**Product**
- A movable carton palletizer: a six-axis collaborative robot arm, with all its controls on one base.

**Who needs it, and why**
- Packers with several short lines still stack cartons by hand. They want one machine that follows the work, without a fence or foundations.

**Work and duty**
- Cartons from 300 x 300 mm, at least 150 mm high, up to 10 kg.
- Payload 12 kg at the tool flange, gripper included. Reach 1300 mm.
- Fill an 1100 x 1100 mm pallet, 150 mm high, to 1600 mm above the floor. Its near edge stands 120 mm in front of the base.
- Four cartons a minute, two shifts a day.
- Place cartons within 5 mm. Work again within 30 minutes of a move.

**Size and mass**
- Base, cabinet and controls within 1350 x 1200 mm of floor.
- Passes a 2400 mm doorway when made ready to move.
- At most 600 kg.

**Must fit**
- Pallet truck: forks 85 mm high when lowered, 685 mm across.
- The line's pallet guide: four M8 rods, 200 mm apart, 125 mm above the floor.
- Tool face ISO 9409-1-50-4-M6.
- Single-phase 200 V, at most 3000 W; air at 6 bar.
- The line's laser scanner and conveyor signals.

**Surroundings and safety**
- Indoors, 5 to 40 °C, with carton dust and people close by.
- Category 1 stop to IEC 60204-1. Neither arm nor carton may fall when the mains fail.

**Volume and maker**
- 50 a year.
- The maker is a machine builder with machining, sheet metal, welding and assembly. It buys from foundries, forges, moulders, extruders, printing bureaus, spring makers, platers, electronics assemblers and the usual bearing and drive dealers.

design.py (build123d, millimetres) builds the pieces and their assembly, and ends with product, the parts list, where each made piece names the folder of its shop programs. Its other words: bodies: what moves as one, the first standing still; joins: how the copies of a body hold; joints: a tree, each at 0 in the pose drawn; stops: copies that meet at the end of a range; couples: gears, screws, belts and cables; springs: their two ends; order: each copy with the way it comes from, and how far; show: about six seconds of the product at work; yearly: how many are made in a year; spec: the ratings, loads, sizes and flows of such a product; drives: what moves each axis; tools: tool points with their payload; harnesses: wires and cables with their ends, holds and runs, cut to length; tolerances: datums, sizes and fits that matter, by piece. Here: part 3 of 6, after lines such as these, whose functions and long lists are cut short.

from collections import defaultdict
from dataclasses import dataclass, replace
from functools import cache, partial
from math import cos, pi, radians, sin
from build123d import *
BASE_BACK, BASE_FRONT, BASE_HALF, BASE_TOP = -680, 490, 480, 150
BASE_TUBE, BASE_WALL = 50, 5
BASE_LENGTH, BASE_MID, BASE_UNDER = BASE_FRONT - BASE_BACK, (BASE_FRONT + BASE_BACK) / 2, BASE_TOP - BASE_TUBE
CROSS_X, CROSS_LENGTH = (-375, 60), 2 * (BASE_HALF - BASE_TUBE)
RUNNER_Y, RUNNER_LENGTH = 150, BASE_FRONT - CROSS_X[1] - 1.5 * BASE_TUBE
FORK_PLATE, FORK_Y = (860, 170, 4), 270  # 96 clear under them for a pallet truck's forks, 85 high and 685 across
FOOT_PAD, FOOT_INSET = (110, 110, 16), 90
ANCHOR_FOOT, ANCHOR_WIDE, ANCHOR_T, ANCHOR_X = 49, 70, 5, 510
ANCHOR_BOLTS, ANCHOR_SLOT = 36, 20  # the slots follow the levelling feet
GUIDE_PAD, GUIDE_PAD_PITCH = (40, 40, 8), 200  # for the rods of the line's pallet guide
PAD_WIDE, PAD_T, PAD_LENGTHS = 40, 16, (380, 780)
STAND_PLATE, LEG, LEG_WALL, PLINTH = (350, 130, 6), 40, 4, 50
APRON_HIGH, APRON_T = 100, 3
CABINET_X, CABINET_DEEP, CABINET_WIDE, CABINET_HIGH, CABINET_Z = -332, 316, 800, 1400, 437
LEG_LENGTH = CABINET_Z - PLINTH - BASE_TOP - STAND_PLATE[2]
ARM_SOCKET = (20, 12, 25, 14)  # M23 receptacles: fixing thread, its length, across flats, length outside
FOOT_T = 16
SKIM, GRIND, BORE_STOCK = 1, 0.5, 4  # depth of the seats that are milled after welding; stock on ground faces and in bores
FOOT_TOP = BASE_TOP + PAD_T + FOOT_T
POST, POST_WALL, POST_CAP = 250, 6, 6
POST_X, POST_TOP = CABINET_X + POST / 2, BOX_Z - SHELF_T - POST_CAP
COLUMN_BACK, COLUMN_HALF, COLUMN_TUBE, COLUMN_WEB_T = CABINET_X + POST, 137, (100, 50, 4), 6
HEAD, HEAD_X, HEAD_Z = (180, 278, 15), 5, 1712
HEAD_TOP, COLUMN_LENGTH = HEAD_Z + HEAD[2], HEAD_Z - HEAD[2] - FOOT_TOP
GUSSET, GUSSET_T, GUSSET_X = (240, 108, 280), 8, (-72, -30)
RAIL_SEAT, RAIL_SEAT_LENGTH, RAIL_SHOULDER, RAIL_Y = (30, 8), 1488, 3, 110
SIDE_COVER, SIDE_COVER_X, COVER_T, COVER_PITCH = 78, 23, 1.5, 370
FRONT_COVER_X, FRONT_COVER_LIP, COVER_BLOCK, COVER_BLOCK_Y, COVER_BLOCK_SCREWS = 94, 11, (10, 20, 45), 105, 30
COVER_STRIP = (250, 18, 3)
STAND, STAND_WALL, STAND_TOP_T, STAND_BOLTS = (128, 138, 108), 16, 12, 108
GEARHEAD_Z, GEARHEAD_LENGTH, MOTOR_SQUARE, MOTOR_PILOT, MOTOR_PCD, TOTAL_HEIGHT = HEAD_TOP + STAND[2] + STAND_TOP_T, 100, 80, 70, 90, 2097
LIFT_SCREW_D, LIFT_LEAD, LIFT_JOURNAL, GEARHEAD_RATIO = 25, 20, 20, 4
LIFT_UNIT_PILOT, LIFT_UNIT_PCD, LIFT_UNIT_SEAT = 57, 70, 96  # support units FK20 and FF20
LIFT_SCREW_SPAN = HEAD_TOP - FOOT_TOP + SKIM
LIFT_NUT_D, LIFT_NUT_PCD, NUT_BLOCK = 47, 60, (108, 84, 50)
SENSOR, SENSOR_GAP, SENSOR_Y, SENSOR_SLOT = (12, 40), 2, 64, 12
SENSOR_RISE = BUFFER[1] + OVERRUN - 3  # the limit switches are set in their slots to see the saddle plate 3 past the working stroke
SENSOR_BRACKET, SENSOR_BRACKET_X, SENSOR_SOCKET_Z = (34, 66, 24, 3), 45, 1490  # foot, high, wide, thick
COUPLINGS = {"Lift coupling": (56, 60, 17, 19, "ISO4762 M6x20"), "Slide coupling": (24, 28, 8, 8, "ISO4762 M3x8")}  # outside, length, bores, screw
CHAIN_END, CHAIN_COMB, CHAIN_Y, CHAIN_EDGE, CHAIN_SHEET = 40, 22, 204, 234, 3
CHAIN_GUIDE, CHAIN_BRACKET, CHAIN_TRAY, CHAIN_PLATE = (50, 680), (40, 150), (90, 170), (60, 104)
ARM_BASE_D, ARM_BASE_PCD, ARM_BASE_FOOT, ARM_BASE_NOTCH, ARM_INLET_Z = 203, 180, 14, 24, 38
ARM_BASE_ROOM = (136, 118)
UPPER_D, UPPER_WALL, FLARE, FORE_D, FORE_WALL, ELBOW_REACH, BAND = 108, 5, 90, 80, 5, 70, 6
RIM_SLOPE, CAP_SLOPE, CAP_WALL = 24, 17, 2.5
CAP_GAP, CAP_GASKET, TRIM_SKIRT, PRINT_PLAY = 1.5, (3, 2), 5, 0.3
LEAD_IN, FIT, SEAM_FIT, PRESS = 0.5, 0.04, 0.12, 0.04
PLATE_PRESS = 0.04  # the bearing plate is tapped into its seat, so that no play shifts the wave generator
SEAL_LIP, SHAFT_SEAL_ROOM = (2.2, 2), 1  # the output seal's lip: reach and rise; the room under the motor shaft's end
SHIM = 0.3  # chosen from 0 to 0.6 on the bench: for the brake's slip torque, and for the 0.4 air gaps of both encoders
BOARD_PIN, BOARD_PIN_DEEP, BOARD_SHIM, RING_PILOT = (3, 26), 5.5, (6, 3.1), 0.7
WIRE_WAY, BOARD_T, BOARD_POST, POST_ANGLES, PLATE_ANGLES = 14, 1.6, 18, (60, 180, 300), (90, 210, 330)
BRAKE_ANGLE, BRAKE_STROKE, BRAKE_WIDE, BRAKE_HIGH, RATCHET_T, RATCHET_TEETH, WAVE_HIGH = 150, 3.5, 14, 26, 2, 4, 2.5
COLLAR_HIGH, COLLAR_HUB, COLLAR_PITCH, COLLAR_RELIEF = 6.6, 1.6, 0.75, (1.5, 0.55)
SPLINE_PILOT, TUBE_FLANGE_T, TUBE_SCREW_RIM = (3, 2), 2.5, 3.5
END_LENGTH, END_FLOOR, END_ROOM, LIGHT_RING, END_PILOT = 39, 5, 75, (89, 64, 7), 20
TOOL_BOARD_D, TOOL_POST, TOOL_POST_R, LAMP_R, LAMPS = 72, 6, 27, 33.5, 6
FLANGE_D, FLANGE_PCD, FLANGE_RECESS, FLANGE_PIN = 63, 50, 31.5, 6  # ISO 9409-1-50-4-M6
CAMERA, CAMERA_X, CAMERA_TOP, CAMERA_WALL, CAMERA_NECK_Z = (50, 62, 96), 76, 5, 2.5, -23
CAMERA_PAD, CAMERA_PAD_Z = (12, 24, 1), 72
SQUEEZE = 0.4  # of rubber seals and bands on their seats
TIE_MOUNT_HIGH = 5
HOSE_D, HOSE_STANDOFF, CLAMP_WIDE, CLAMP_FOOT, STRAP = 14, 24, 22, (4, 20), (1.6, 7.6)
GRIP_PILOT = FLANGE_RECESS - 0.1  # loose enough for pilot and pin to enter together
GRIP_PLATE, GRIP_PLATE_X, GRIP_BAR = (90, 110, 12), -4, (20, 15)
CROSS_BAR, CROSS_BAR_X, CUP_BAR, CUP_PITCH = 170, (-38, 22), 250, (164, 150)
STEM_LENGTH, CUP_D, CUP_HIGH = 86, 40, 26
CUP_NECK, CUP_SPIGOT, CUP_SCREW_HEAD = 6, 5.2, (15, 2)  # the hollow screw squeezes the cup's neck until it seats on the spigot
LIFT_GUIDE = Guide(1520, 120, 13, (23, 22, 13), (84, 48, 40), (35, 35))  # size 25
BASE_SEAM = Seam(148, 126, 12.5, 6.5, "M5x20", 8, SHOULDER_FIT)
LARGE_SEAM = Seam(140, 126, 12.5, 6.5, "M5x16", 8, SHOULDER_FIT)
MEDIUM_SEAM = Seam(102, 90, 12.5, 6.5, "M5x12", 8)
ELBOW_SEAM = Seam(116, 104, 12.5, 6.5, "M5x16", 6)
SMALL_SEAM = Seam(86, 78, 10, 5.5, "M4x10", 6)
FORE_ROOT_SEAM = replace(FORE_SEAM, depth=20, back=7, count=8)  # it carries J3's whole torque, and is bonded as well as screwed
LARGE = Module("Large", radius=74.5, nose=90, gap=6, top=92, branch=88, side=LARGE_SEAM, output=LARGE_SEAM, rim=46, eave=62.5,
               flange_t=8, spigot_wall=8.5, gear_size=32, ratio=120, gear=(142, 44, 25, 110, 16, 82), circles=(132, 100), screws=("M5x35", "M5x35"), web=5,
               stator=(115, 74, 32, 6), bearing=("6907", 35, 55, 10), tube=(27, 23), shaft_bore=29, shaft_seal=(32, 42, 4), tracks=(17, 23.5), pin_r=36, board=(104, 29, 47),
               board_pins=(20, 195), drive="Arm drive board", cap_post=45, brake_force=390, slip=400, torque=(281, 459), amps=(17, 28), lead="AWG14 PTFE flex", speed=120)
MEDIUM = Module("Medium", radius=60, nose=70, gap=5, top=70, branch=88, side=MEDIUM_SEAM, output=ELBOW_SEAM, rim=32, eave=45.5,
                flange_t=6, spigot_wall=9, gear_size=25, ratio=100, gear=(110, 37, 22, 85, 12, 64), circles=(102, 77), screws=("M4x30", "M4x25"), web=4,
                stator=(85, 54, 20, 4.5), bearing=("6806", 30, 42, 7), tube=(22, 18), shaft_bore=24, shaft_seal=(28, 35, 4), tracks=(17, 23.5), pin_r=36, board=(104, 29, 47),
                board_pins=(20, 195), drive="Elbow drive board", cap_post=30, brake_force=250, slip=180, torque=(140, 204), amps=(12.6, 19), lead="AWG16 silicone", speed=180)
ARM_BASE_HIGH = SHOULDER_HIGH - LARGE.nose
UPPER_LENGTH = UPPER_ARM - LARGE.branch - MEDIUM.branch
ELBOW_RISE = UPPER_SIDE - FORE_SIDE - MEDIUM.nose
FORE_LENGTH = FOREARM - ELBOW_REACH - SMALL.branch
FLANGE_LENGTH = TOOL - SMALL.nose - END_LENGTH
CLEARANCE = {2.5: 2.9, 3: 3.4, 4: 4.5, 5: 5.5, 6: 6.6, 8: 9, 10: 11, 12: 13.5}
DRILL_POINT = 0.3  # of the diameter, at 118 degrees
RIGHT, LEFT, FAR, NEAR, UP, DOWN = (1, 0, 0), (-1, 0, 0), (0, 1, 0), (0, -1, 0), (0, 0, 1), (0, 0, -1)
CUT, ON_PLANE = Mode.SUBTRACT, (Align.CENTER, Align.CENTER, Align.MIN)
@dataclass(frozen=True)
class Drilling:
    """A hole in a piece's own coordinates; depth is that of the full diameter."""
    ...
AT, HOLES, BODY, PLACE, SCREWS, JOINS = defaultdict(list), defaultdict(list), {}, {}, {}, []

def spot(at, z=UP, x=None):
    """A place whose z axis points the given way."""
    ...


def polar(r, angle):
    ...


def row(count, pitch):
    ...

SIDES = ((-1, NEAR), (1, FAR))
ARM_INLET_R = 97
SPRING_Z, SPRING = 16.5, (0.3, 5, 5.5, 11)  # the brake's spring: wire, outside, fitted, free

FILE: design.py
# ---------------------------------------------------------------- features that many pieces share
def outline(points, plane=Plane.XY):
    """A closed sketch through points; a third number rounds that corner."""
    with BuildSketch(plane) as sketch:
        Polygon(*[p[:2] for p in points], align=None)
        for x, y, r in (p for p in points if len(p) == 3):
            fillet(sketch.vertices().sort_by_distance((x, y, 0))[0], r)
    return sketch.sketch


def oblong(wide, high, r=0, plane=Plane.XY, at=(0, 0)):
    with BuildSketch(plane) as sketch:
        with Locations(at):
            RectangleRounded(wide, high, r) if r else Rectangle(wide, high)
    return sketch.sketch


def hexagon(flats, z=0):
    with BuildSketch(Plane.XY.offset(z)) as sketch:
        RegularPolygon(flats / 2, 6, major_radius=False)
    return sketch.sketch


def turn(profile, mode=Mode.ADD):
    """Revolves (radius, z) points about z."""
    revolve(outline(profile, Plane.XZ), Axis.Z, mode=mode)


def sleeve(outer, bore, z0, z1, mode=Mode.ADD):
    turn([(bore / 2, z0), (outer / 2, z0), (outer / 2, z1), (bore / 2, z1)], mode)


def rod(d, start, direction, length, mode=Mode.ADD):
    with Locations(spot(start, direction)):
        Cylinder(d / 2, length, align=ON_PLANE, mode=mode)


def slab(wide, high, z0, z1, r=0, at=(0, 0), mode=Mode.ADD):
    extrude(oblong(wide, high, r, Plane.XY.offset(z0), at), z1 - z0, mode=mode)


def drill(name):
    """Cuts the holes that the fastenings ask of this piece."""
    tools = []
    for h in HOLES[name]:
        r = h.d / 2
        if h.tap:
            mouth = [(h.tap / 2, 0), (h.tap / 2, h.tap_depth), (r, h.tap_depth)]
        elif h.countersink:
            mouth = [(h.countersink / 2 + 1, -1), (r, h.countersink / 2 - r)]
        elif h.counterbore:
            mouth = [(h.counterbore[0] / 2, 0), (h.counterbore[0] / 2, h.counterbore[1]), (r, h.counterbore[1])]
        else:
            mouth = [(r, 0)]
        section = outline([(0, mouth[0][1]), *mouth, (r, h.depth), (0, h.depth + DRILL_POINT * h.d)], Plane.XZ)
        tools.append(spot(h.at, h.along) * Rot(0, 0, 40) * revolve(section, Axis.Z, mode=Mode.PRIVATE))
    if tools:
        add(tools, mode=CUT)


def fold(path, t, length):
    """A bent sheet along z. path is its outer face, with square bends to the left or right; the inner radius is the thickness."""
    corners = [Vector(*p) for p in path]
    normals = [Vector(UP).cross((b - a).normalized()) for a, b in zip(corners, corners[1:])]
    inner = [p + n * t for p, n in zip(corners, [normals[0], *[a + b for a, b in zip(normals, normals[1:])], normals[-1]])]
    lefts = [a.cross(b).Z > 0 for a, b in zip(normals, normals[1:])]
    outside = [path[0], *[(*p, 2 * t if left else t) for p, left in zip(path[1:-1], lefts)], path[-1]]
    inside = [(inner[0].X, inner[0].Y), *[(p.X, p.Y, t if left else 2 * t) for p, left in zip(inner[1:-1], lefts)], (inner[-1].X, inner[-1].Y)]
    extrude(outline(outside + inside[::-1]), length / 2, both=True)


def turned_piece(name, profile):
    with BuildPart() as piece:
        turn(profile)
        drill(name)
    return piece.part


def ring_piece(outer, bore, z0, z1, name=""):
    with BuildPart() as piece:
        sleeve(outer, bore, z0, z1)
        drill(name)
    return piece.part


def plate_piece(name, wide, high, t, r=2):
    with BuildPart() as piece:
        slab(wide, high, 0, t, r)
        drill(name)
    return piece.part


def bar_piece(name, wide, high, length, wall=0, mitred=False):
    """Flat bar or box tube along x, about its middle."""
    with BuildPart() as piece:
        extrude(oblong(wide, high, 2 * wall, Plane.YZ), length / 2, both=True)
        if wall:
            extrude(oblong(wide - 2 * wall, high - 2 * wall, wall, Plane.YZ), length / 2, both=True, mode=CUT)
        for s in (-1, 1) if mitred else ():
            split(bisect_by=Plane((s * length / 2, -wide / 2, 0), z_dir=(-s, -1, 0)))
        drill(name)
    return piece.part


# ---------------------------------------------------------------- the joints' pieces
def slant(height, slope):
    """A plane through the joint's axis at this height, rising toward the branch."""
    return Plane((0, 0, height), z_dir=(-sin(radians(slope)), 0, cos(radians(slope))))


@cache
def housing_skin(j, stock=0):
    """Barrel and branch with their blend, before the rim is cut."""
    with BuildPart() as skin:
        with Locations(Pos(0, 0, j.mouth - stock) * Rot(0, 0, 180)):
            Cylinder(j.radius, j.top - j.mouth + 2 * stock, align=ON_PLANE)
        with Locations(spot((0, 0, 0), RIGHT, DOWN)):
            Cylinder(j.side.outer / 2, j.branch + stock, align=ON_PLANE)
        fillet([e for e in skin.edges() if e.geom_type not in (GeomType.LINE, GeomType.CIRCLE)], j.radius / 15 + 2 * (j is MEDIUM))
    return skin.part


@cache
def branch_room(j):
    """The cored pocket in the branch, and the wires' way from it past the stator."""
    with BuildPart() as room:
        rod(j.side.bore - 5, (0.7 * j.radius, 0, 0), RIGHT, j.branch + 1 - 0.7 * j.radius)
        Cylinder(j.radius, 2 * j.top, rotation=(0, 0, 180), mode=CUT)
        extrude(oblong(WIRE_WAY, j.board_z + 4, 4, Plane.YZ.offset(j.stator[0] / 2 + 3), (0, j.board_z / 2 - 5)), j.radius - j.stator[0] / 2)
    return room.part


def gear_room(j):
    r = j.gear[0] / 2
    return [(0, j.mouth), (r + LEAD_IN, j.mouth), (r, j.mouth + LEAD_IN), (r, j.gear_seat), (j.hub_r, j.gear_seat), (j.hub_r, j.hub_z), (0, j.hub_z)]


def motor_room(j):
    seat, stator = j.bearing[2] / 2, j.stator[0] / 2
    return [(0, j.hub_z), (j.lip_r, j.hub_z), (j.lip_r, j.front_z), (seat, j.front_z), (seat, j.floor - LEAD_IN), (seat + LEAD_IN, j.floor), (stator - 1, j.floor), (stator - 1, j.stator_z),
            (stator, j.stator_z), (stator, j.deck - LEAD_IN), (stator + LEAD_IN, j.deck), (j.pilot, j.deck), (j.pilot, j.deck + 3), (j.room, j.deck + 3), (j.room, j.top), (0, j.top)]


@cache
def make_housing(j):
    with BuildPart() as housing:
        add(housing_skin(j))
        split(bisect_by=slant(j.rim, RIM_SLOPE), keep=Keep.BOTTOM)
        turn(gear_room(j), CUT)
        turn(motor_room(j), CUT)
        add(branch_room(j), mode=CUT)
        rod(j.side.bore, (j.branch, 0, 0), LEFT, j.side.depth + 0.5, CUT)
        drill(f"{j.name} housing")
    return housing.part


@cache
def make_cap(j):
    edge, inner, roof = j.radius / 11, j.radius - CAP_WALL, j.top - CAP_WALL
    with BuildPart() as cap:
        turn([(inner, 0), (j.radius, 0), (j.radius, j.top, edge), (0.6 * j.radius, j.top), (0.6 * j.radius - 0.6, j.top - 0.6), (0, j.top - 0.6), (0, roof), (inner, roof, edge - CAP_WALL)])
        split(bisect_by=slant(j.eave, CAP_SLOPE))
        for angle in POST_ANGLES:
            rod(10, (*polar(j.board[2], angle), j.cap_seat), UP, roof - j.cap_seat + 1)
        drill(f"{j.name} cap")
    return cap.part


@cache
def make_trim_ring(j):
    """Its lip lies in the cap; its skirt lies in the housing's bore, and takes a knock on the cap off the standoffs."""
    bore = 2 * j.room - 3
    with BuildPart() as lip:
        sleeve(2 * (j.radius - CAP_WALL - PRINT_PLAY), bore, 0, j.top)
        split(bisect_by=slant(j.eave + 1.5, CAP_SLOPE), keep=Keep.BOTTOM)
    with BuildPart() as skirt:
        sleeve(2 * (j.room - PRINT_PLAY), bore, 0, j.top)
        split(bisect_by=slant(j.rim + CAP_GAP + 1, RIM_SLOPE), keep=Keep.BOTTOM)
        split(bisect_by=slant(j.rim - TRIM_SKIRT, RIM_SLOPE))
    with BuildPart() as ring:
        sleeve(2 * j.radius, bore, 0, j.top)
        split(bisect_by=slant(j.eave, CAP_SLOPE), keep=Keep.BOTTOM)
        add(lip.part)
        split(bisect_by=slant(j.rim + CAP_GAP, RIM_SLOPE))
        add(skirt.part)
        sleeve(2 * j.room, 0, 0, j.plate_top + 1, CUT)
    return ring.part


@cache
def make_cap_gasket(j):
    """Foam tape under the trim ring, drawn at its free thickness; the rim squeezes it by 30%."""
    wide, thick = CAP_GASKET
    with BuildPart() as gasket:
        sleeve(2 * j.radius - 1, 2 * (j.radius - wide) - 1, 0, j.top)
        split(bisect_by=slant(j.rim + CAP_GAP, RIM_SLOPE), keep=Keep.BOTTOM)
        split(bisect_by=slant(j.rim + CAP_GAP - thick / cos(radians(RIM_SLOPE)), RIM_SLOPE))
    return gasket.part


def output_flange_profile(j):
    """Its recess centres it on the circular spline, and its bore centres the cable tube; between them sits the motor shaft's seal."""
    spigot, depth, bore, pilot = j.output.spigot / 2, j.output.depth, j.tube[0] / 2, j.gear[3] / 2
    dish, rim, hub, top = j.output.bore / 2 - j.spigot_wall, j.output.outer / 2 - 2, pilot + SPLINE_PILOT[0], j.flange_t + SPLINE_PILOT[1]
    seal, floor = j.shaft_seal[1] / 2, j.flange_t - j.shaft_seal[2]
    return [(dish, -depth), (spigot - LEAD_IN, -depth), (spigot, LEAD_IN - depth), (spigot, 0), (rim, 0), (rim, j.gap - 1.3), (rim - LEAD_IN, j.gap - 0.8), (hub, j.gap - 0.8),
            (hub, top), (pilot + LEAD_IN, top), (pilot, top - LEAD_IN), (pilot, j.flange_t), (seal + 0.3, j.flange_t), (seal, j.flange_t - 0.3), (seal, floor),
            (bore, floor), (bore, 0.3), (bore + 0.3, 0), (dish, 0)]


@cache
def make_output_flange(j):
    return turned_piece(f"{j.name} output flange", output_flange_profile(j))


def cable_tube_profile(j):
    """Its flange squares it to the output, and a shim on its shoulder sets the air gap of the encoder ring, which a puller takes off. Both mouths are flared for the wires."""
    outer, bore, seat, rim = (j.tube[0] - FIT) / 2, j.tube[1] / 2, (j.ring_bore + PRESS) / 2, j.tube_flange / 2
    low, shoulder, top = -TUBE_FLANGE_T, j.nose + j.ring_z, j.nose + j.board_z + BOARD_T
    return [(bore + 1, low), (rim, low), (rim, 0), (outer, 0), (outer, shoulder), (seat, shoulder), (seat, top - 0.3), (seat - 0.3, top),
            (bore + 0.4, top), (bore, top - 1), (bore, low + 1.5)]


@cache
def make_cable_tube(j):
    return turned_piece(f"{j.name} cable tube", cable_tube_profile(j))


def ground_seats(j):
    """The motor shaft's seat for the wave generator and the seal's lip, and its two journals: across, from, to."""
    journal, step = j.bearing[1] + 0.01, j.gear_z + j.gear[4] + 2
    return (j.shaft_seal[0] + PRESS, j.gear_z - j.shaft_seal[2] + SHAFT_SEAL_ROOM, step), (journal, step, j.floor - 1), (journal, j.rear_z, j.journal_top)


def motor_shaft_profile(j, stock=0):
    """From the wave generator's seat, over both journals and the rotor's seat, to the collar's thread; stock is for grinding."""
    (hub, low, step), (across, _, front), (_, rear, rear_end) = ground_seats(j)
    end, journal, bore = hub / 2 + stock, across / 2 + stock, j.shaft_bore / 2
    seat, crest = (j.bearing[1] + 3 - FIT) / 2, j.shaft_thread / 2
    return [(bore, low), (end - 0.4, low), (end, low + 0.4), (end, step), (journal - 0.4, step), (journal, step + 0.4), (journal, front), (seat, front),
            (seat, j.stator_z - 2), (seat + 1.5, j.stator_z - 2), (seat + 1.5, j.stator_z), (seat, j.stator_z), (seat, rear - 0.4), (seat - 0.4, rear), (journal, rear),
            (journal, rear_end - 0.3), (journal - 0.3, rear_end), (crest, rear_end), (crest, j.shaft_top - LEAD_IN), (crest - LEAD_IN, j.shaft_top), (bore, j.shaft_top)]


@cache
def make_motor_shaft(j):
    with BuildPart() as shaft:
        turn(motor_shaft_profile(j))
        sleeve(j.shaft_thread, j.shaft_thread - 2 * COLLAR_RELIEF[1], j.journal_top, j.journal_top + COLLAR_RELIEF[0], CUT)
    return shaft.part


def bearing_plate_profile(j):
    outer, seat, recess, under, top = j.pilot + PLATE_PRESS / 2, j.bearing[2] / 2, j.stator[0] / 2 - 1, j.rear_z - j.deck, j.plate_top - j.deck
    lip = under + j.bearing[3] + 0.1
    return [(recess, 0), (outer - LEAD_IN, 0), (outer, LEAD_IN), (outer, top), (seat + 3, top), (seat + 3, top + 5), (j.lip_r, top + 5), (j.lip_r, lip), (seat, lip),
            (seat, under + LEAD_IN), (seat + LEAD_IN, under), (recess, under)]


def plate_notch(j):
    """The middle of the round end of the notch that the wires pass."""
    return j.stator[0] / 2 - 2


@cache
def make_bearing_plate(j):
    with BuildPart() as plate:
        turn(bearing_plate_profile(j))
        with BuildSketch():
            SlotCenterPoint((j.radius, 0), (plate_notch(j), 0), WIRE_WAY)
        extrude(amount=j.plate_top - j.deck, mode=CUT)
        drill(f"{j.name} bearing plate")
    return plate.part


@cache
def make_brake_ratchet(j):
    with BuildPart() as ratchet:
        with BuildSketch():
            Circle(j.pin_r - 3)
            with PolarLocations(j.pin_r - 2, RATCHET_TEETH, 180 / RATCHET_TEETH + BRAKE_ANGLE):
                RectangleRounded(8, 6, 1)
            Circle(j.shaft_thread / 2 + COLLAR_HUB + 0.2, mode=CUT)
        extrude(amount=RATCHET_T)
    return ratchet.part


def friction_disc_profile(j):
    """The collar clamps it on the rear bearing's inner ring, and the ratchet lies on it dry."""
    bore, outer, high = (j.bearing[1] + 0.01 + FIT) / 2, j.lip_r - 0.6, j.ratchet_z - j.rear_z - j.bearing[3]
    return [(bore + 0.3, 0), (bore + 1.7, 0), (bore + 1.7, 0.5), (outer, 0.5), (outer, high), (bore, high), (bore, 0.3)]


@cache
def make_brake_friction_disc(j):
    return turned_piece("", friction_disc_profile(j))


def brake_collar_profile(j, thread_depth=0):
    """A nut on the motor shaft. Its hub carries the ratchet and clamps friction disc and bearing; a shim under its rim sets the wave spring's force."""
    bore, hub, outer, under = j.shaft_thread / 2 - thread_depth, j.shaft_thread / 2 + COLLAR_HUB, j.tracks[1] + 2, RATCHET_T + WAVE_HIGH + SHIM
    return [(bore, 0), (hub - 0.2, 0), (hub, 0.3), (hub, under), (outer - 0.3, under), (outer, under + 0.3), (outer, COLLAR_HIGH), (bore, COLLAR_HIGH)]


@cache
def make_brake_collar(j):
    with BuildPart() as collar:
        turn(brake_collar_profile(j))
        sleeve(j.motor_ring[0], j.motor_ring[1] - FIT, COLLAR_HIGH - RING_PILOT, COLLAR_HIGH, CUT)  # centres the motor's encoder ring
        drill(f"{j.name} brake collar")
    return collar.part


@cache
def make_shim(outer, bore):
    return ring_piece(outer, bore, 0, SHIM)


BRAKE_BRACKET = [(5, 0), (14, 0), (14, BRAKE_HIGH), (-6.5, BRAKE_HIGH), (-6.5, BRAKE_HIGH - 4), (6.5, BRAKE_HIGH - 4, 2.2), (6.5, 12, 2.2), (-4, 12), (-4, 9), (5, 9, 2.2)]

HOLES["Brake bracket"].append(Drilling((0, 0, 12), DOWN, 4, 5, ream=True))  # guides the catch pin


@cache
def make_brake_bracket():
    with BuildPart() as bracket:
        extrude(outline(BRAKE_BRACKET, Plane.XZ), BRAKE_WIDE / 2, both=True)
        drill("Brake bracket")
    return bracket.part


CATCH_PIN_SEATS = (3.94, 0, 6.5), (3.04, 7.5, 21)  # the end that the ratchet strikes, and the shank for the plunger: across, from, to


def catch_pin_profile(stock=0):
    """Both ends, with the spring's collar between them; stock is for grinding."""
    (tip, _, under), (shank, over, top) = CATCH_PIN_SEATS
    low, high = tip / 2 + stock, shank / 2 + stock
    return [(0, 0), (1.5, 0), (low, LEAD_IN + stock), (low, under), (3.2, under), (3.2, over), (high, over), (high, top - LEAD_IN - 1.5 * stock), (1.2, top), (0, top)]


@cache
def make_brake_catch_pin():
    return turned_piece("", catch_pin_profile())


@cache
def make_brake_spring():
    return ring_piece(SPRING[1], SPRING[1] - 2 * SPRING[0], 0, SPRING[2])


@cache
def make_brake_solenoid():
    return turned_piece("", [(1.6, -4), (4, -4), (4, 0), (6.5, 0), (6.5, 14.5), (6, 15), (0, 15), (0, 11), (2.55, 11), (2.55, -3.5), (1.6, -3.5)])


@cache
def make_brake_plunger():
    return turned_piece("", [(1.5, 0.2), (2.5, 0.2), (2.5, 11), (0, 11), (0, 4), (1.5, 4)])


def board_outline(j):
    """A ring with notches for the wires and the brake."""
    with BuildSketch() as sketch:
        Circle(j.board[0] / 2)
        Circle(j.board[1] / 2, mode=CUT)
        with Locations((j.board[0] / 2, 0)):
            RectangleRounded(18, WIRE_WAY, 3, mode=CUT)
        with PolarLocations(j.pin_r + 12.5, 1, BRAKE_ANGLE):
            RectangleRounded(40, BRAKE_WIDE + 2, 2, mode=CUT)
    return sketch.sketch


@cache
def make_drive_board(j):
    with BuildPart() as board:
        extrude(board_outline(j), BOARD_T)
        with Locations(*[polar(j.board[2], a) for a in POST_ANGLES]):
            Hole(1.6)
        with Locations(*[polar(j.board[2], a) for a in j.board_pins]):
            Hole(BOARD_PIN[0] / 2)
    return board.part


@cache
def make_flexspline(j):
    outer, length, teeth = (j.gear[0] - FIT) / 2, j.gear[1], j.gear[5] / 2
    brim = j.gear[3] / 2 + 2
    return turned_piece(f"{j.name} flexspline", [(teeth - 0.8, 1), (teeth, 1), (teeth, length - 1.5), (brim, length - 1.5), (brim, length - 3), (outer, length - 3), (outer, length),
                                                 (brim, length), (brim, length - 0.7), (teeth - 0.8, length - 0.7)])


def raceway(j, play):
    """The vee in which the crossed rollers run, from below."""
    r, z = j.gear[3] / 2 + 1 + play, j.gear[1] - (j.gear[2] + 3) / 2
    return [(r, z - 3), (r + 3, z), (r, z + 3)]


@cache
def make_crossed_roller_outer_ring(j):
    vee, outer, low, high = raceway(j, 0.05), (j.gear[0] - FIT) / 2, j.gear[1] - j.gear[2], j.gear[1] - 3
    return turned_piece(f"{j.name} crossed roller outer ring", [(vee[0][0], low), (outer, low), (outer, high), (vee[0][0], high), *vee[::-1]])


@cache
def make_crossed_roller_inner_ring(j):
    vee, bore, low, high = raceway(j, 0), j.gear[5] / 2 + 1, j.gear[4], j.gear[1] - 3.5
    return turned_piece(f"{j.name} crossed roller inner ring", [(bore, low), (vee[0][0], low), *vee, (vee[0][0], high), (bore, high)])


@cache
def make_circular_spline(j):
    outer, bore = (j.gear[3] - FIT) / 2, j.gear[5] / 2 + 0.1
    return turned_piece(f"{j.name} circular spline", [(bore, 0), (outer - 0.4, 0), (outer, 0.4), (outer, j.gear[4]), (bore, j.gear[4])])


@cache
def make_wave_generator(j):
    bore, outer, top = j.shaft_seal[0] / 2, j.gear[5] / 2 - 0.9, j.gear[4]
    return turned_piece("", [(bore, 1.5), (outer, 1.5), (outer, top), (outer - 1.5, top), (outer - 1.5, top - 1), (0.75 * outer, top - 1), (0.75 * outer, top),
                             (bore + 3, top), (bore + 3, top + 2), (bore, top + 2)])


@cache
def make_stator(j):
    outer, bore, stack, end = j.stator
    with BuildPart() as stator:
        sleeve(outer - FIT, bore, 0, stack)
        turn([(bore / 2 + 1, -end, 2), (outer / 2 - 1.5, -end, 2), (outer / 2 - 1.5, stack + end, 2), (bore / 2 + 1, stack + end, 2)])
    return stator.part


@cache
def make_rotor(j):
    return ring_piece(j.stator[1] - 1, j.bearing[1] + 3, 0, j.stator[2])


def ball_track(j, play):
    """The outside of a bearing's inner ring, from below."""
    r, wide = j.bearing[1] / 2 + 1.9 + play, j.bearing[3]
    return [(r, 0), (r, wide / 2 - 1.2), (r - 0.9, wide / 2), (r, wide / 2 + 1.2), (r, wide)]


@cache
def make_bearing_inner_ring(j):
    bore, wide = j.bearing[1] / 2, j.bearing[3]
    return turned_piece("", [(bore, 0), *ball_track(j, 0), (bore, wide)])


@cache
def make_bearing_outer_ring(j):
    outer, wide = j.bearing[2] / 2, j.bearing[3]
    return turned_piece("", [(outer, 0), (outer, wide), *ball_track(j, 0.03)[::-1]])


def output_seal_profile(j):
    """Moulded to the joint's narrow gap. Its band is stretched onto the output flange, and its lip presses on the housing's face."""
    seat, outer, band, tip = j.output.outer / 2 - 2 - SQUEEZE, j.radius - 0.5, j.gap - SEAL_LIP[1], j.gap + SQUEEZE
    root = outer - SEAL_LIP[0]
    return [(seat, 0), (outer, 0), (outer, band), (root, band), (outer, tip - 0.7), (outer - 0.7, tip), (root - 1.3, band + 0.3), (seat, band + 0.3)]


@cache
def make_output_seal(j):
    return turned_piece("", output_seal_profile(j))


@cache
def make_shaft_seal(j):
    """Its lip faces the gear's grease, and is drawn at its free size, 0.1 inside the motor shaft."""
    bore, outer, wide = j.shaft_seal[0] / 2, j.shaft_seal[1] / 2 + PRESS, j.shaft_seal[2]
    return turned_piece("", [(bore + 0.8, 0), (outer - 0.3, 0), (outer, 0.3), (outer, wide), (outer - 1, wide), (outer - 1, 1), (bore + 1.4, 1), (bore + 0.6, wide - 0.2), (bore - 0.1, wide - 0.5)])


@cache
def make_brake_wave_spring(j):
    """The ratchet under it slips at 400, 180 or 45 N m at the joint: over the load's 290, 133 or 36, and under the gear's peak. Its turns are drawn as one"""
    (outer, bore), t = j.wave_spring, 0.8
    wave = [(x + flat, k % 2 * (WAVE_HIGH + 0.2 - t)) for k, x in enumerate(row(5, (outer - 2) / 4)) for flat in (-1.5, 1.5)]
    with BuildPart() as spring:
        extrude(outline(wave + [(x, z + t) for x, z in wave[::-1]], Plane.XZ), outer, both=True)
        sleeve(outer, bore, -1, WAVE_HIGH + 1, Mode.INTERSECT)
    return spring.part


@cache
def make_motor_encoder_ring(j):
    return ring_piece(*j.motor_ring, 0, 4)


@cache
def make_output_encoder_ring(j):
    return ring_piece(2 * j.tracks[0] + 4, j.ring_bore, 0, 2.5)


@cache
def make_encoder_head():
    with BuildPart() as head:
        slab(4, 8, -2, 0, 0.5)
    return head.part


@cache
def make_standoff(length, stud=5):
    with BuildPart() as post:
        extrude(hexagon(5.5), length)
        rod(3, (0, 0, 0), DOWN, stud)
        rod(3, (0, 0, length), DOWN, min(length - 0.8, 7), CUT)
    return post.part


# ---------------------------------------------------------------- links, end module and gripper
def arm_base_skin(stock=0):
    """The cast cone with the boss for the cable's inlet."""
    foot, neck, high = ARM_BASE_D / 2, BASE_SEAM.outer / 2, ARM_BASE_HIGH
    with BuildPart() as skin:
        turn([(ARM_BASE_ROOM[0] / 2, 0), *([(ARM_BASE_ROOM[0] / 2 + 0.2, -stock), (foot + 0.1, -stock)] if stock else []), (foot, 0), (foot - 0.6, ARM_BASE_FOOT + 4, 6),
              (neck + 0.3, high - 16, 6), (neck - 0.3, high + stock), (ARM_BASE_ROOM[1] / 2, high + stock)])
        with BuildSketch(Plane.YZ.offset(-ARM_INLET_R)):
            with Locations((0, ARM_INLET_Z)):
                Circle(15)
            Polygon((-16, ARM_BASE_FOOT), (16, ARM_BASE_FOOT), (15, ARM_INLET_Z), (-15, ARM_INLET_Z), align=None)
        extrude(amount=22)
    return skin.part


@cache
def make_arm_base():
    with BuildPart() as base:
        add(arm_base_skin())
        rod(BASE_SEAM.bore, (0, 0, ARM_BASE_HIGH), DOWN, BASE_SEAM.depth + 0.5, CUT)
        with BuildSketch(Plane.XY.offset(ARM_BASE_FOOT)):
            with PolarLocations(ARM_BASE_PCD / 2 + 15, 4, 45):
                SlotCenterToCenter(30, ARM_BASE_NOTCH)
        extrude(amount=ARM_BASE_HIGH, mode=CUT)
        drill("Arm base")
    return base.part


def upper_arm_outside():
    low, top = LARGE_SEAM.outer / 2 - 2, MEDIUM_SEAM.outer / 2 - 1
    return [(low, 0), (low, BAND + 2), (UPPER_D / 2, FLARE, 150), (UPPER_D / 2, UPPER_LENGTH - 45, 150), (top, UPPER_LENGTH - BAND - 2), (top, UPPER_LENGTH)]


def upper_arm_inside(beyond=0):
    low, top, bore = LARGE_SEAM.bore / 2 - LARGE.spigot_wall, MEDIUM_SEAM.bore / 2 - 7, UPPER_D / 2 - UPPER_WALL
    return [(low, -LARGE_SEAM.depth - beyond), (low, 4), (low + 6, 22, 10), (bore, FLARE, 150), (bore, UPPER_LENGTH - 45, 50), (top, UPPER_LENGTH - 4), (top, UPPER_LENGTH + MEDIUM_SEAM.depth + beyond)]


def spigot(seam, z, out):
    """From a spigot's tip to its shoulder at z; out is 1 or -1."""
    r = seam.spigot / 2
    return [(r - LEAD_IN, z + out * seam.depth), (r, z + out * (seam.depth - LEAD_IN)), (r, z)]


@cache
def make_upper_arm():
    return turned_piece("Upper arm", spigot(LARGE_SEAM, 0, -1) + upper_arm_outside() + spigot(MEDIUM_SEAM, UPPER_LENGTH, 1)[::-1] + upper_arm_inside()[::-1])


FOREARM_PROFILE = [(FORE_D / 2 - FORE_WALL, -FORE_ROOT_SEAM.depth), *spigot(FORE_ROOT_SEAM, 0, -1), (FORE_D / 2, 0), (FORE_D / 2, FORE_LENGTH),
                   *spigot(SMALL_SEAM, FORE_LENGTH, 1)[::-1], (FORE_D / 2 - FORE_WALL, FORE_LENGTH + SMALL_SEAM.depth)]


@cache
def make_forearm():
    return turned_piece("Forearm", FOREARM_PROFILE)


# sections of the elbow: (x, z) inside the bend, (x, z) outside it, half the width
ELBOW_ROWS = [((58, ELBOW_RISE), (-58, ELBOW_RISE), 58), ((58, 53), (-58, 38), 58), ((58, 49), (-55, 14), 56), ((59, 46), (-44, -12), 53), ((60, 44), (-24, -31), 49),
              ((63, 43), (6, -41), 45), ((66, 43), (40, -43), 43), ((ELBOW_REACH, 43), (ELBOW_REACH, -43), 43)]
ELBOW_WALLS = (8.5, 8.5, 7.5, 6, 5.5, 6, 6.5, 6.5)


@cache
def elbow_body(hollow=0):
    """The skin, or with hollow = 1 the room inside the wall."""
    with BuildPart() as body:
        for ((x0, z0), (x1, z1), half), wall in zip(ELBOW_ROWS, ELBOW_WALLS):
            across = Vector(x0 - x1, 0, z0 - z1)
            with BuildSketch(Plane(((x0 + x1) / 2, 0, (z0 + z1) / 2), across, across.cross(Vector(FAR)))):
                Ellipse(across.length / 2 - wall * hollow + 0.001, half - wall * hollow)
        loft()
    return body.part


@cache
def make_elbow():
    with BuildPart() as elbow:
        add(elbow_body())
        add(elbow_body(hollow=1), mode=CUT)
        rod(ELBOW_SEAM.bore, (0, 0, ELBOW_RISE), DOWN, ELBOW_SEAM.depth + 0.5, CUT)
        rod(FORE_ROOT_SEAM.bore, (ELBOW_REACH, 0, 0), LEFT, FORE_ROOT_SEAM.depth + 0.5, CUT)
        drill("Elbow")
    return elbow.part


@cache
def make_seam_band(bore):
    return turned_piece("", [(bore / 2 - SQUEEZE, 0), (bore / 2 + 2.5, 0), (bore / 2 + 2.5, BAND, 2), (bore / 2 - SQUEEZE, BAND)])


def strap_loop(d, thick, wide):
    """The way of a strap round a link and over the foot of its hose clamp."""
    middle = d / 2 + CLAMP_FOOT[0] - CLAMP_FOOT[1]
    sine = (d / 2 - CLAMP_FOOT[1]) / middle
    cosine = (1 - sine ** 2) ** 0.5
    with BuildPart() as loop:
        with BuildSketch():
            for grow, mode in ((thick, Mode.ADD), (0, CUT)):
                large, small = d / 2 + grow, CLAMP_FOOT[1] + grow
                with BuildLine():
                    round_link = ThreePointArc((large * sine, large * cosine), (-large, 0), (large * sine, -large * cosine))
                    over_foot = ThreePointArc((middle + small * sine, small * cosine), (middle + small, 0), (middle + small * sine, -small * cosine))
                    Line(round_link @ 0, over_foot @ 0)
                    Line(round_link @ 1, over_foot @ 1)
                make_face(mode=mode)
        extrude(amount=wide / 2, both=True)
    return loop.part


@cache
def make_clamp_strap(d):
    """A cable tie, drawn without its head"""
    return strap_loop(d, *STRAP)


@cache
def make_hose_clamp(d):
    """A saddle that is strapped to a link, with a stalk and an eye for the air line."""
    eye, slot = d / 2 + HOSE_STANDOFF, strap_loop(d, STRAP[0] + 0.6, STRAP[1] + 0.4)
    with BuildPart() as clamp:
        slab(14, 30, -CLAMP_WIDE / 2, CLAMP_WIDE / 2, 3, (d / 2 + 3, 0))
        slab(HOSE_STANDOFF, 14, -8, 8, 0, (eye - HOSE_STANDOFF / 2, 0))
        rod(HOSE_D + 10, (eye, 0, -8), UP, 16)
        Cylinder(d / 2, CLAMP_WIDE, mode=CUT)
        rod(HOSE_D, (eye, 0, -8), UP, 16, CUT)
        add(slot, mode=CUT)
    return clamp.part


END_PROFILE = [(END_PILOT / 2 + LEAD_IN, -END_LENGTH), (SMALL_SEAM.outer / 2 - LEAD_IN, -END_LENGTH), (SMALL_SEAM.outer / 2, LEAD_IN - END_LENGTH), (SMALL_SEAM.outer / 2, 0),
               (SMALL_SEAM.bore / 2 + 0.3, 0), (SMALL_SEAM.bore / 2, -0.3), (SMALL_SEAM.bore / 2, -SMALL_SEAM.depth - 0.5), (END_ROOM / 2, -SMALL_SEAM.depth - 0.5),
               (END_ROOM / 2, END_FLOOR - END_LENGTH), (END_PILOT / 2, END_FLOOR - END_LENGTH), (END_PILOT / 2, LEAD_IN - END_LENGTH)]
LIGHT_RING_PROFILE = [(LIGHT_RING[1] / 2, 0), (LIGHT_RING[0] / 2 - 2, 0), (LIGHT_RING[0] / 2, 2), (LIGHT_RING[0] / 2, LIGHT_RING[2] - 1.5), (LIGHT_RING[0] / 2 - 1.5, LIGHT_RING[2]),
                      (LIGHT_RING[1] / 2, LIGHT_RING[2])]
# the tool's face is ISO 9409-1-50-4-M6
TOOL_FLANGE_PROFILE = [(0, 6), (FLANGE_RECESS / 2, 6), (FLANGE_RECESS / 2, LEAD_IN), (FLANGE_RECESS / 2 + LEAD_IN, 0), (FLANGE_D / 2 - LEAD_IN, 0), (FLANGE_D / 2, LEAD_IN), (FLANGE_D / 2, 7),
                       (37, 7), (42, 12), (42, FLANGE_LENGTH - LIGHT_RING[2] - 0.2), (LIGHT_RING[1] / 2 - 0.2, FLANGE_LENGTH - LIGHT_RING[2] - 0.2), (LIGHT_RING[1] / 2 - 0.2, FLANGE_LENGTH),
                       ((END_PILOT - FIT) / 2, FLANGE_LENGTH), ((END_PILOT - FIT) / 2, FLANGE_LENGTH + 3.5), (END_PILOT / 2 - LEAD_IN, FLANGE_LENGTH + 4), (0, FLANGE_LENGTH + 4)]


@cache
def make_end_module():
    return turned_piece("End module", END_PROFILE)


@cache
def make_light_ring():
    return turned_piece("", LIGHT_RING_PROFILE)


@cache
def make_tool_flange():
    return turned_piece("Tool flange", TOOL_FLANGE_PROFILE)


@cache
def make_tool_board():
    with BuildPart() as board:
        Cylinder(TOOL_BOARD_D / 2, BOARD_T, align=ON_PLANE)
        with Locations(*[polar(TOOL_POST_R, a) for a in POST_ANGLES]):
            Hole(1.6)
    return board.part


@cache
def make_tool_socket():
    return turned_piece("", [(0, -7), (4, -7), (4, 0), (5.5, 0), (5.5, 3), (0, 3)])


@cache
def make_guide_button():
    return turned_piece("", [(0, -7), (4, -7), (4, 0), (6.5, 0), (6, 1.5), (4.5, 1.5), (4.5, 3, 1), (0, 3)])


@cache
def camera_body(wall=0):
    """An upright capsule with a domed top."""
    deep, wide, high = CAMERA
    with BuildPart() as body:
        slab(deep - 2 * wall, wide - 2 * wall, wall, high - wall, 23 - wall)
        fillet(body.edges().group_by(Axis.Z)[-1], 21 - wall)
        fillet(body.edges().group_by(Axis.Z)[0], 4 - wall)
    return body.part


def camera_shell():
    """What both halves share: the wall, the lens opening and two screw bosses."""
    add(camera_body())
    add(camera_body(CAMERA_WALL), mode=CUT)
    for y in row(2, 46):
        rod(10, (-CAMERA[0] / 2, y, 60), RIGHT, CAMERA[0])
    rod(30.6, (0, 0, 0), UP, CAMERA_WALL, CUT)


def camera_pads():
    """The oval pads by which a hand leads the wrist."""
    wide, high, proud = CAMERA_PAD
    for s, out in SIDES:
        extrude(oblong(wide, high, wide / 2 - 0.5, Plane((0, s * (CAMERA[1] / 2 + proud), CAMERA_PAD_Z), RIGHT, out)), -proud - 2 * CAMERA_WALL)


CAMERA_BRIDGE = spot((-8, CAMERA[1] / 2, 45), FAR, (0.6, 0, 0.8))  # for the air line's tie


@cache
def make_camera_housing():
    neck_z = CAMERA_NECK_Z - CAMERA_TOP + CAMERA[2]
    with BuildPart() as housing:
        camera_shell()
        for y in row(2, 38):
            rod(8, (-9, y, 36), LEFT, 20)
        add(camera_body(), mode=Mode.INTERSECT)
        camera_pads()
        extrude(oblong(10, 6, 1, Plane(CAMERA_BRIDGE).offset(TIE_MOUNT_HIGH)), -TIE_MOUNT_HIGH - 4)
        extrude(oblong(5.4, 6, 0, Plane(CAMERA_BRIDGE)), 2.5, mode=CUT)
        split(bisect_by=Plane.YZ, keep=Keep.BOTTOM)
        extrude(oblong(30, 26, 5, Plane.YZ.offset(4 - CAMERA[0] / 2), (0, neck_z)), -20)
        rod(SMALL_SEAM.outer, (-CAMERA_X, 0, 0), UP, CAMERA[2], CUT)
        rod(6.6, (SMALL_SEAM.outer / 2 - CAMERA_X + 1, 0, neck_z), LEFT, 7)  # a bush that keeps the lead off the end module's wall
        drill("Camera housing")
    return housing.part


@cache
def make_camera_cover():
    with BuildPart() as cover:
        camera_shell()
        add(camera_body(), mode=Mode.INTERSECT)
        camera_pads()
        split(bisect_by=Plane.YZ)
        drill("Camera cover")
    return cover.part


@cache
def make_camera():
    with BuildPart() as camera:
        turn([(0, 3), (8, 3), (10, 1), (15, 1), (15, 20), (0, 20)])
        slab(29, 29, 20, 48, 2)
        slab(2, 45, 31, 41, 0, (-8, 0))
        drill("Camera")
    return camera.part


@cache
def make_gripper_plate():
    with BuildPart() as plate:
        slab(*GRIP_PLATE[:2], 0, GRIP_PLATE[2], 8, (GRIP_PLATE_X, 0))
        rod(GRIP_PILOT, (0, 0, GRIP_PLATE[2]), UP, 3)  # pilot for ISO 9409-1-50-4-M6
        drill("Gripper plate")
    return plate.part


@cache
def make_gripper_cross_bar():
    return bar_piece("Gripper cross bar", *GRIP_BAR, CROSS_BAR)


@cache
def make_gripper_cup_bar():
    return bar_piece("Gripper cup bar", *GRIP_BAR, CUP_BAR)


@cache
def make_cup_stem():
    with BuildPart() as stem:
        turn([(0, 12), (5, 12), (5, 0), (7, 0), (7, -38), (4, -38), (4, -44), (5.5, -44), (5.5, -68), (4, -68), (4, -STEM_LENGTH - CUP_SPIGOT), (0, -STEM_LENGTH - CUP_SPIGOT)])
        extrude(hexagon(16, -6), 6)
        extrude(hexagon(14, -STEM_LENGTH), 18)
        rod(9, (0, 0, 9 - STEM_LENGTH), RIGHT, 16)
        rod(2.5, (0, 0, 9 - STEM_LENGTH), RIGHT, 16, CUT)
        rod(3, (0, 0, -STEM_LENGTH - CUP_SPIGOT), UP, 17, CUT)
        rod(5, (0, 0, -STEM_LENGTH - CUP_SPIGOT), UP, 10, CUT)
    return stem.part


@cache
def make_cup_screw():
    across, high = CUP_SCREW_HEAD
    with BuildPart() as screw:
        turn([(1.25, -8), (2.5, -8), (2.5, 0), (across / 2, 0), (across / 2, high, 1), (1.25, high)])
        extrude(hexagon(3, high), -high, mode=CUT)
    return screw.part


@cache
def make_suction_cup():
    r = CUP_D / 2
    return turned_piece("", [(3.85, 0), (10, 0), (10, -4), (r - 3, -9), (11, -15), (r, 1 - CUP_HIGH), (r, -CUP_HIGH), (r - 1.5, -CUP_HIGH), (8.5, -15), (r - 6, -9), (8, -CUP_NECK), (3.85, -CUP_NECK)])


@cache
def make_vacuum_ejector():
    with BuildPart() as ejector:
        slab(20, 68, 0, 18, 2)
        slab(56, 26, 4, 26, 3, (20, 0))
        rod(22, (-CROSS_BAR_X[0], 0, 26), UP, 10)
        drill("Vacuum ejector")
    return ejector.part


@cache
def make_cable_gland(cable_d):
    with BuildPart() as gland:
        turn([(0, -10), (10, -10), (10, 0), (11, 0), (11, 20, 4), (0, 20)])
        extrude(hexagon(24), 5)
        Hole(cable_d / 2)
    return gland.part


# ---------------------------------------------------------------- base and column
@cache
def make_base_side():
    return bar_piece("Base side", BASE_TUBE, BASE_TUBE, BASE_LENGTH, BASE_WALL, mitred=True)


@cache
def make_base_end():
    return bar_piece("Base end", BASE_TUBE, BASE_TUBE, 2 * BASE_HALF, BASE_WALL, mitred=True)


@cache
def make_base_cross_member():
    return bar_piece("Base cross member", BASE_TUBE, BASE_TUBE, CROSS_LENGTH, BASE_WALL)


@cache
def make_base_runner():
    return bar_piece("Base runner", BASE_TUBE, BASE_TUBE, RUNNER_LENGTH, BASE_WALL)


@cache
def make_fork_plate():
    return plate_piece("Fork plate", *FORK_PLATE)


@cache
def make_foot_pad():
    shift = FOOT_INSET - FOOT_PAD[0] / 2 - 10
    with BuildPart() as pad:
        slab(*FOOT_PAD[:2], 0, FOOT_PAD[2], 6, (shift, shift))
        drill("Foot pad")
    return pad.part


@cache
def make_levelling_foot():
    floor = FOOT_PAD[2] - BASE_UNDER
    with BuildPart() as foot:
        turn([(0, floor), (35, floor), (35, floor + 6), (14, floor + 16), (8, floor + 16), (8, 45), (0, 45)])
        extrude(hexagon(22, floor + 16), 10)
    return foot.part


@cache
def make_floor_angle():
    with BuildPart() as angle:
        fold([(0, BASE_TOP), (0, 0), (ANCHOR_FOOT, 0)], ANCHOR_T, ANCHOR_WIDE)
        rod(12, (ANCHOR_FOOT - 16, 0, 0), FAR, ANCHOR_T, CUT)
        with BuildSketch(Plane.YZ):
            with Locations(*[(BASE_TOP - BASE_TUBE / 2, z) for z in row(2, ANCHOR_BOLTS)]):
                SlotCenterToCenter(ANCHOR_SLOT, CLEARANCE[8])
        extrude(amount=ANCHOR_T, mode=CUT)
    return angle.part


@cache
def make_guide_pad():
    return plate_piece("Guide pad", *GUIDE_PAD)


@cache
def make_tube_plug():
    wide, high = LEG - 2 * LEG_WALL + PRESS, PLINTH - 2 * LEG_WALL + PRESS
    with BuildPart() as cap:
        slab(LEG, PLINTH, 0, 3, 2 * LEG_WALL)
        slab(wide, high, -12, 0, LEG_WALL + 1)
        slab(wide - 4, high - 4, -12, 0, LEG_WALL - 1, mode=CUT)
    return cap.part


@cache
def make_rear_pad():
    return bar_piece("Rear pad", PAD_WIDE, PAD_T, PAD_LENGTHS[0])


@cache
def make_front_pad():
    return bar_piece("Front pad", PAD_WIDE, PAD_T, PAD_LENGTHS[1])


@cache
def make_stand_plate():
    return plate_piece("Stand plate", *STAND_PLATE)


@cache
def make_stand_leg():
    return bar_piece("Stand leg", LEG, LEG, LEG_LENGTH, LEG_WALL)


@cache
def make_plinth_rail():
    return bar_piece("Plinth rail", LEG, PLINTH, CABINET_WIDE, LEG_WALL)


@cache
def make_plinth_end():
    return bar_piece("Plinth end", LEG, PLINTH, CABINET_DEEP - 2 * LEG, LEG_WALL)


@cache
def make_stand_apron():
    outer, inner = CABINET_DEEP / 2 - 14, CABINET_DEEP / 2 - LEG - 5
    with BuildPart() as apron:
        extrude(outline([(-outer, -APRON_HIGH), (-inner, -APRON_HIGH), (-inner, -35, 50), (inner, -35, 50), (inner, -APRON_HIGH), (outer, -APRON_HIGH), (outer, 0), (-outer, 0)]), APRON_T)
    return apron.part


@cache
def make_column_foot(machined=True):
    back, step, front, rear, wing = CROSS_X[0] - 25, COLUMN_BACK - 20, CROSS_X[1] + 40, PAD_LENGTHS[0] / 2, PAD_LENGTHS[1] / 2
    half = [(back, -rear, 10), (step, -rear, 20), (step, -wing, 10), (front, -wing, 10)]
    with BuildPart() as foot:
        extrude(outline(half + [(x, -y, r) for x, y, r in half[::-1]]), FOOT_T)
        Hole((LIFT_UNIT_PILOT - BORE_STOCK) / 2)
        if machined:
            Hole(LIFT_UNIT_PILOT / 2)
            rod(LIFT_UNIT_SEAT, (0, 0, FOOT_T), DOWN, SKIM, CUT)
        with Locations((POST_X, 0)):
            Hole(40)  # vents the post
        drill("Column foot")
    return foot.part


@cache
def make_post():
    return bar_piece("Post", POST, POST, POST_TOP - FOOT_TOP, POST_WALL)


@cache
def make_post_cap():
    return plate_piece("Post cap", POST - 6, POST - 6, POST_CAP, 10)


@cache
def make_column_tube():
    return bar_piece("Column tube", COLUMN_TUBE[1], COLUMN_TUBE[0], COLUMN_LENGTH, COLUMN_TUBE[2])


@cache
def make_column_web():
    return plate_piece("Column web", COLUMN_LENGTH, 2 * (COLUMN_HALF - COLUMN_TUBE[1]), COLUMN_WEB_T)


@cache
def make_column_cap(t=HEAD[2]):
    return plate_piece("Column cap", *COLUMN_TUBE[:2], t, 8)


@cache
def make_column_gusset():
    foot, top, high = GUSSET
    with BuildPart() as gusset:
        extrude(outline([(10, 0), (foot, 0), (foot, 20), (top, high), (0, high), (0, 10)]), GUSSET_T)
    return gusset.part


def rail_bed(name, wide, high, length, g):
    """A bar along x with a seat and a shoulder for a rail."""
    edge = g.rail[0] / 2
    with BuildPart() as bed:
        extrude(outline([(-wide / 2, 0), (wide / 2, 0), (wide / 2, high + RAIL_SHOULDER), (edge, high + RAIL_SHOULDER), (edge, high), (-wide / 2, high)], Plane.YZ), length / 2, both=True)
        drill(name)
    return bed.part


@cache
def make_rail_seat():
    """It ends short of its rail, so that the cutter runs out above the column's foot."""
    return rail_bed("Rail seat", *RAIL_SEAT, RAIL_SEAT_LENGTH, LIFT_GUIDE)


def angle_piece(name, foot, high, length, t):
    """A bent angle along z, with its corner at the origin."""
    with BuildPart() as angle:
        fold([(0, high), (0, 0), (foot, 0)], t, length)
        drill(name)
    return angle.part


@cache
def make_limit_switch_bracket():
    with BuildPart() as bracket:
        add(angle_piece("Limit switch bracket", *SENSOR_BRACKET))
        with BuildSketch(Plane.YZ):
            with Locations((SENSOR_RISE, 0)):
                SlotCenterToCenter(SENSOR_SLOT, SENSOR[0] + 0.5)
        extrude(amount=SENSOR_BRACKET[3], mode=CUT)
    return bracket.part


@cache
def make_limit_switch():
    return ring_piece(SENSOR[0], 0, -SENSOR[1], 0)


@cache
def make_arm_socket():
    """An M23 receptacle, 6 pins; its contacts aren't drawn"""
    thread_d, inside, flats, outside = ARM_SOCKET
    with BuildPart() as unit:
        rod(thread_d, (0, 0, 0), DOWN, inside)
        rod(23, (0, 0, 0), UP, outside)
        extrude(hexagon(flats), 4)
    return unit.part


@cache
def make_panel_socket():
    with BuildPart() as unit:
        turn([(0, -12), (8, -12), (8, 0), (7, 0), (7, 13), (0, 13)])
        extrude(hexagon(20), 4)
    return unit.part


@cache
def make_lift_chain_guide():
    return angle_piece("Lift chain guide", CHAIN_GUIDE[0], CHAIN_EDGE - COLUMN_HALF, CHAIN_GUIDE[1], CHAIN_SHEET)


@cache
def make_cover_strip():
    return plate_piece("Cover strip", *COVER_STRIP)


@cache
def make_cover_block():
    return bar_piece("Cover block", *COVER_BLOCK)


@cache
def make_column_side_cover():
    return plate_piece("Column side cover", SIDE_COVER, COLUMN_LENGTH - 2, COVER_T)


@cache
def make_column_front_cover():
    with BuildPart() as cover:
        fold([(-FRONT_COVER_LIP, -COLUMN_HALF), (0, -COLUMN_HALF), (0, COLUMN_HALF), (-FRONT_COVER_LIP, COLUMN_HALF)], COVER_T, HEAD_Z - FOOT_TOP - 2)
        drill("Column front cover")
    return cover.part


@cache
def make_head_plate(stock=0):
    with BuildPart() as plate:
        slab(*HEAD[:2], -stock, HEAD[2] + stock, 8, (HEAD_X, 0))
        Hole((LIFT_UNIT_PILOT - BORE_STOCK * bool(stock)) / 2)
        drill("Head plate")
    return plate.part


@cache
def make_motor_stand_wall(stock=0):
    return plate_piece("Motor stand wall", STAND[1], STAND[2] + 2 * stock, STAND_WALL, 0)


@cache
def make_motor_stand_top():
    with BuildPart() as plate:
        slab(STAND[0] + 6, STAND[1] + 4, 0, STAND_TOP_T, 4)
        Hole(MOTOR_PILOT / 2)
        drill("Motor stand top")
    return plate.part


@cache
def make_motor_stand_cover():
    return plate_piece("Motor stand cover", STAND[0], STAND[2] - 2, COVER_T)


# ---------------------------------------------------------------- bought parts of lift and slide
def rail_section(g, play=0):
    half, high = g.rail[0] / 2 + play, g.rail[1] + play
    side = [(half, 0), (half, 0.3 * high), (half - 3, 0.45 * high), (half - 3, 0.6 * high - play), (half, 0.75 * high - play), (half, high)]
    return outline(side + [(-y, z) for y, z in side[::-1]], Plane.YZ)


@cache
def make_rail(name, g):
    with BuildPart() as rail:
        extrude(rail_section(g), g.length / 2, both=True)
        drill(name)
    return rail.part


@cache
def make_rail_block(name, g):
    with BuildPart() as block:
        slab(g.block[0] - 24, g.block[1], 5, g.block[2])
        slab(g.block[0], g.block[1] - 2, 5, g.block[2] - 1)
        extrude(rail_section(g, 0.04), g.block[0], both=True, mode=CUT)
        drill(name)
    return block.part


@cache
def make_lift_ball_screw():
    r, journal, top = LIFT_SCREW_D / 2, LIFT_JOURNAL / 2, LIFT_SCREW_SPAN
    return turned_piece("", [(0, -8), (journal, -8), (journal, 9), (r, 9), (r, top - 30), (journal, top - 30), (journal, top + 38), (8.5, top + 38), (8.5, top + 66), (0, top + 66)])


@cache
def make_lift_ball_nut():
    bore, body = LIFT_SCREW_D / 2 + 0.05, (LIFT_NUT_D - FIT) / 2
    return turned_piece("Lift ball nut", [(bore, -22), (body, -22), (body, -12), (37, -12), (37, 0), (body, 0), (body, 47), (body - 1, 48), (bore, 48)])


@cache
def make_lift_lower_bearing_housing():
    with BuildPart() as housing:
        slab(68, 68, 0, 11, 6)
        rod(LIFT_UNIT_PILOT - FIT, (0, 0, 0), DOWN, 9)
        Hole(14.05)
        drill("Lift lower bearing housing")
    return housing.part


@cache
def make_lift_lower_bearing_ring():
    return ring_piece(28, LIFT_JOURNAL, -5, 9)


@cache
def make_lift_upper_bearing_housing():
    with BuildPart() as housing:
        slab(68, 68, 0, 22, 6)
        rod(LIFT_UNIT_PILOT - FIT, (0, 0, 0), DOWN, 29)
        Hole(14.05)
        sleeve(36.1, 0, -18.03, 10.03, CUT)
        drill("Lift upper bearing housing")
    return housing.part


@cache
def make_lift_upper_bearing_ring():
    with BuildPart() as ring:
        sleeve(28, LIFT_JOURNAL, -30, 24)
        sleeve(36, LIFT_JOURNAL, -18, 10)
    return ring.part


@cache
def make_lock_nut(bore, square, high):
    with BuildPart() as nut:
        slab(square, square, 0, high, square / 4)
        Hole(bore / 2)
    return nut.part


@cache
def make_coupling(name):
    """Two slit hubs with a disc pack between them."""
    outer, length, first, second, _ = COUPLINGS[name]
    r, a, b = outer / 2, 0.4 * length, 0.6 * length
    with BuildPart() as coupling:
        turn([(0, 0), (r, 0), (r, a), (r - 3, a), (r - 3, b), (r, b), (r, length), (0, length)])
        rod(first, (0, 0, 0), UP, length / 2, CUT)
        rod(second, (0, 0, length), DOWN, length / 2, CUT)
        for z in (0, b):
            slab(r, 1, z, z + a, 0, (r / 2 + 1, 0), CUT)
        drill(name)
    return coupling.part

@cache
def make_gearhead_case():
    with BuildPart() as case:
        slab(MOTOR_SQUARE, MOTOR_SQUARE, 0, 48, 6)
        rod(MOTOR_PILOT - FIT, (0, 0, -5), UP, GEARHEAD_LENGTH)
        slab(MOTOR_SQUARE, MOTOR_SQUARE, GEARHEAD_LENGTH - 14, GEARHEAD_LENGTH, 6)
        turn([(0, -5), (9.55, -5), (9.55, 9.95), (25.05, 9.95), (25.05, 40.05), (16.05, 40.05), (16.05, GEARHEAD_LENGTH - 4), (MOTOR_PILOT / 2, GEARHEAD_LENGTH - 4),
              (MOTOR_PILOT / 2, GEARHEAD_LENGTH), (0, GEARHEAD_LENGTH)], CUT)
        drill("Gearhead case")
    return case.part
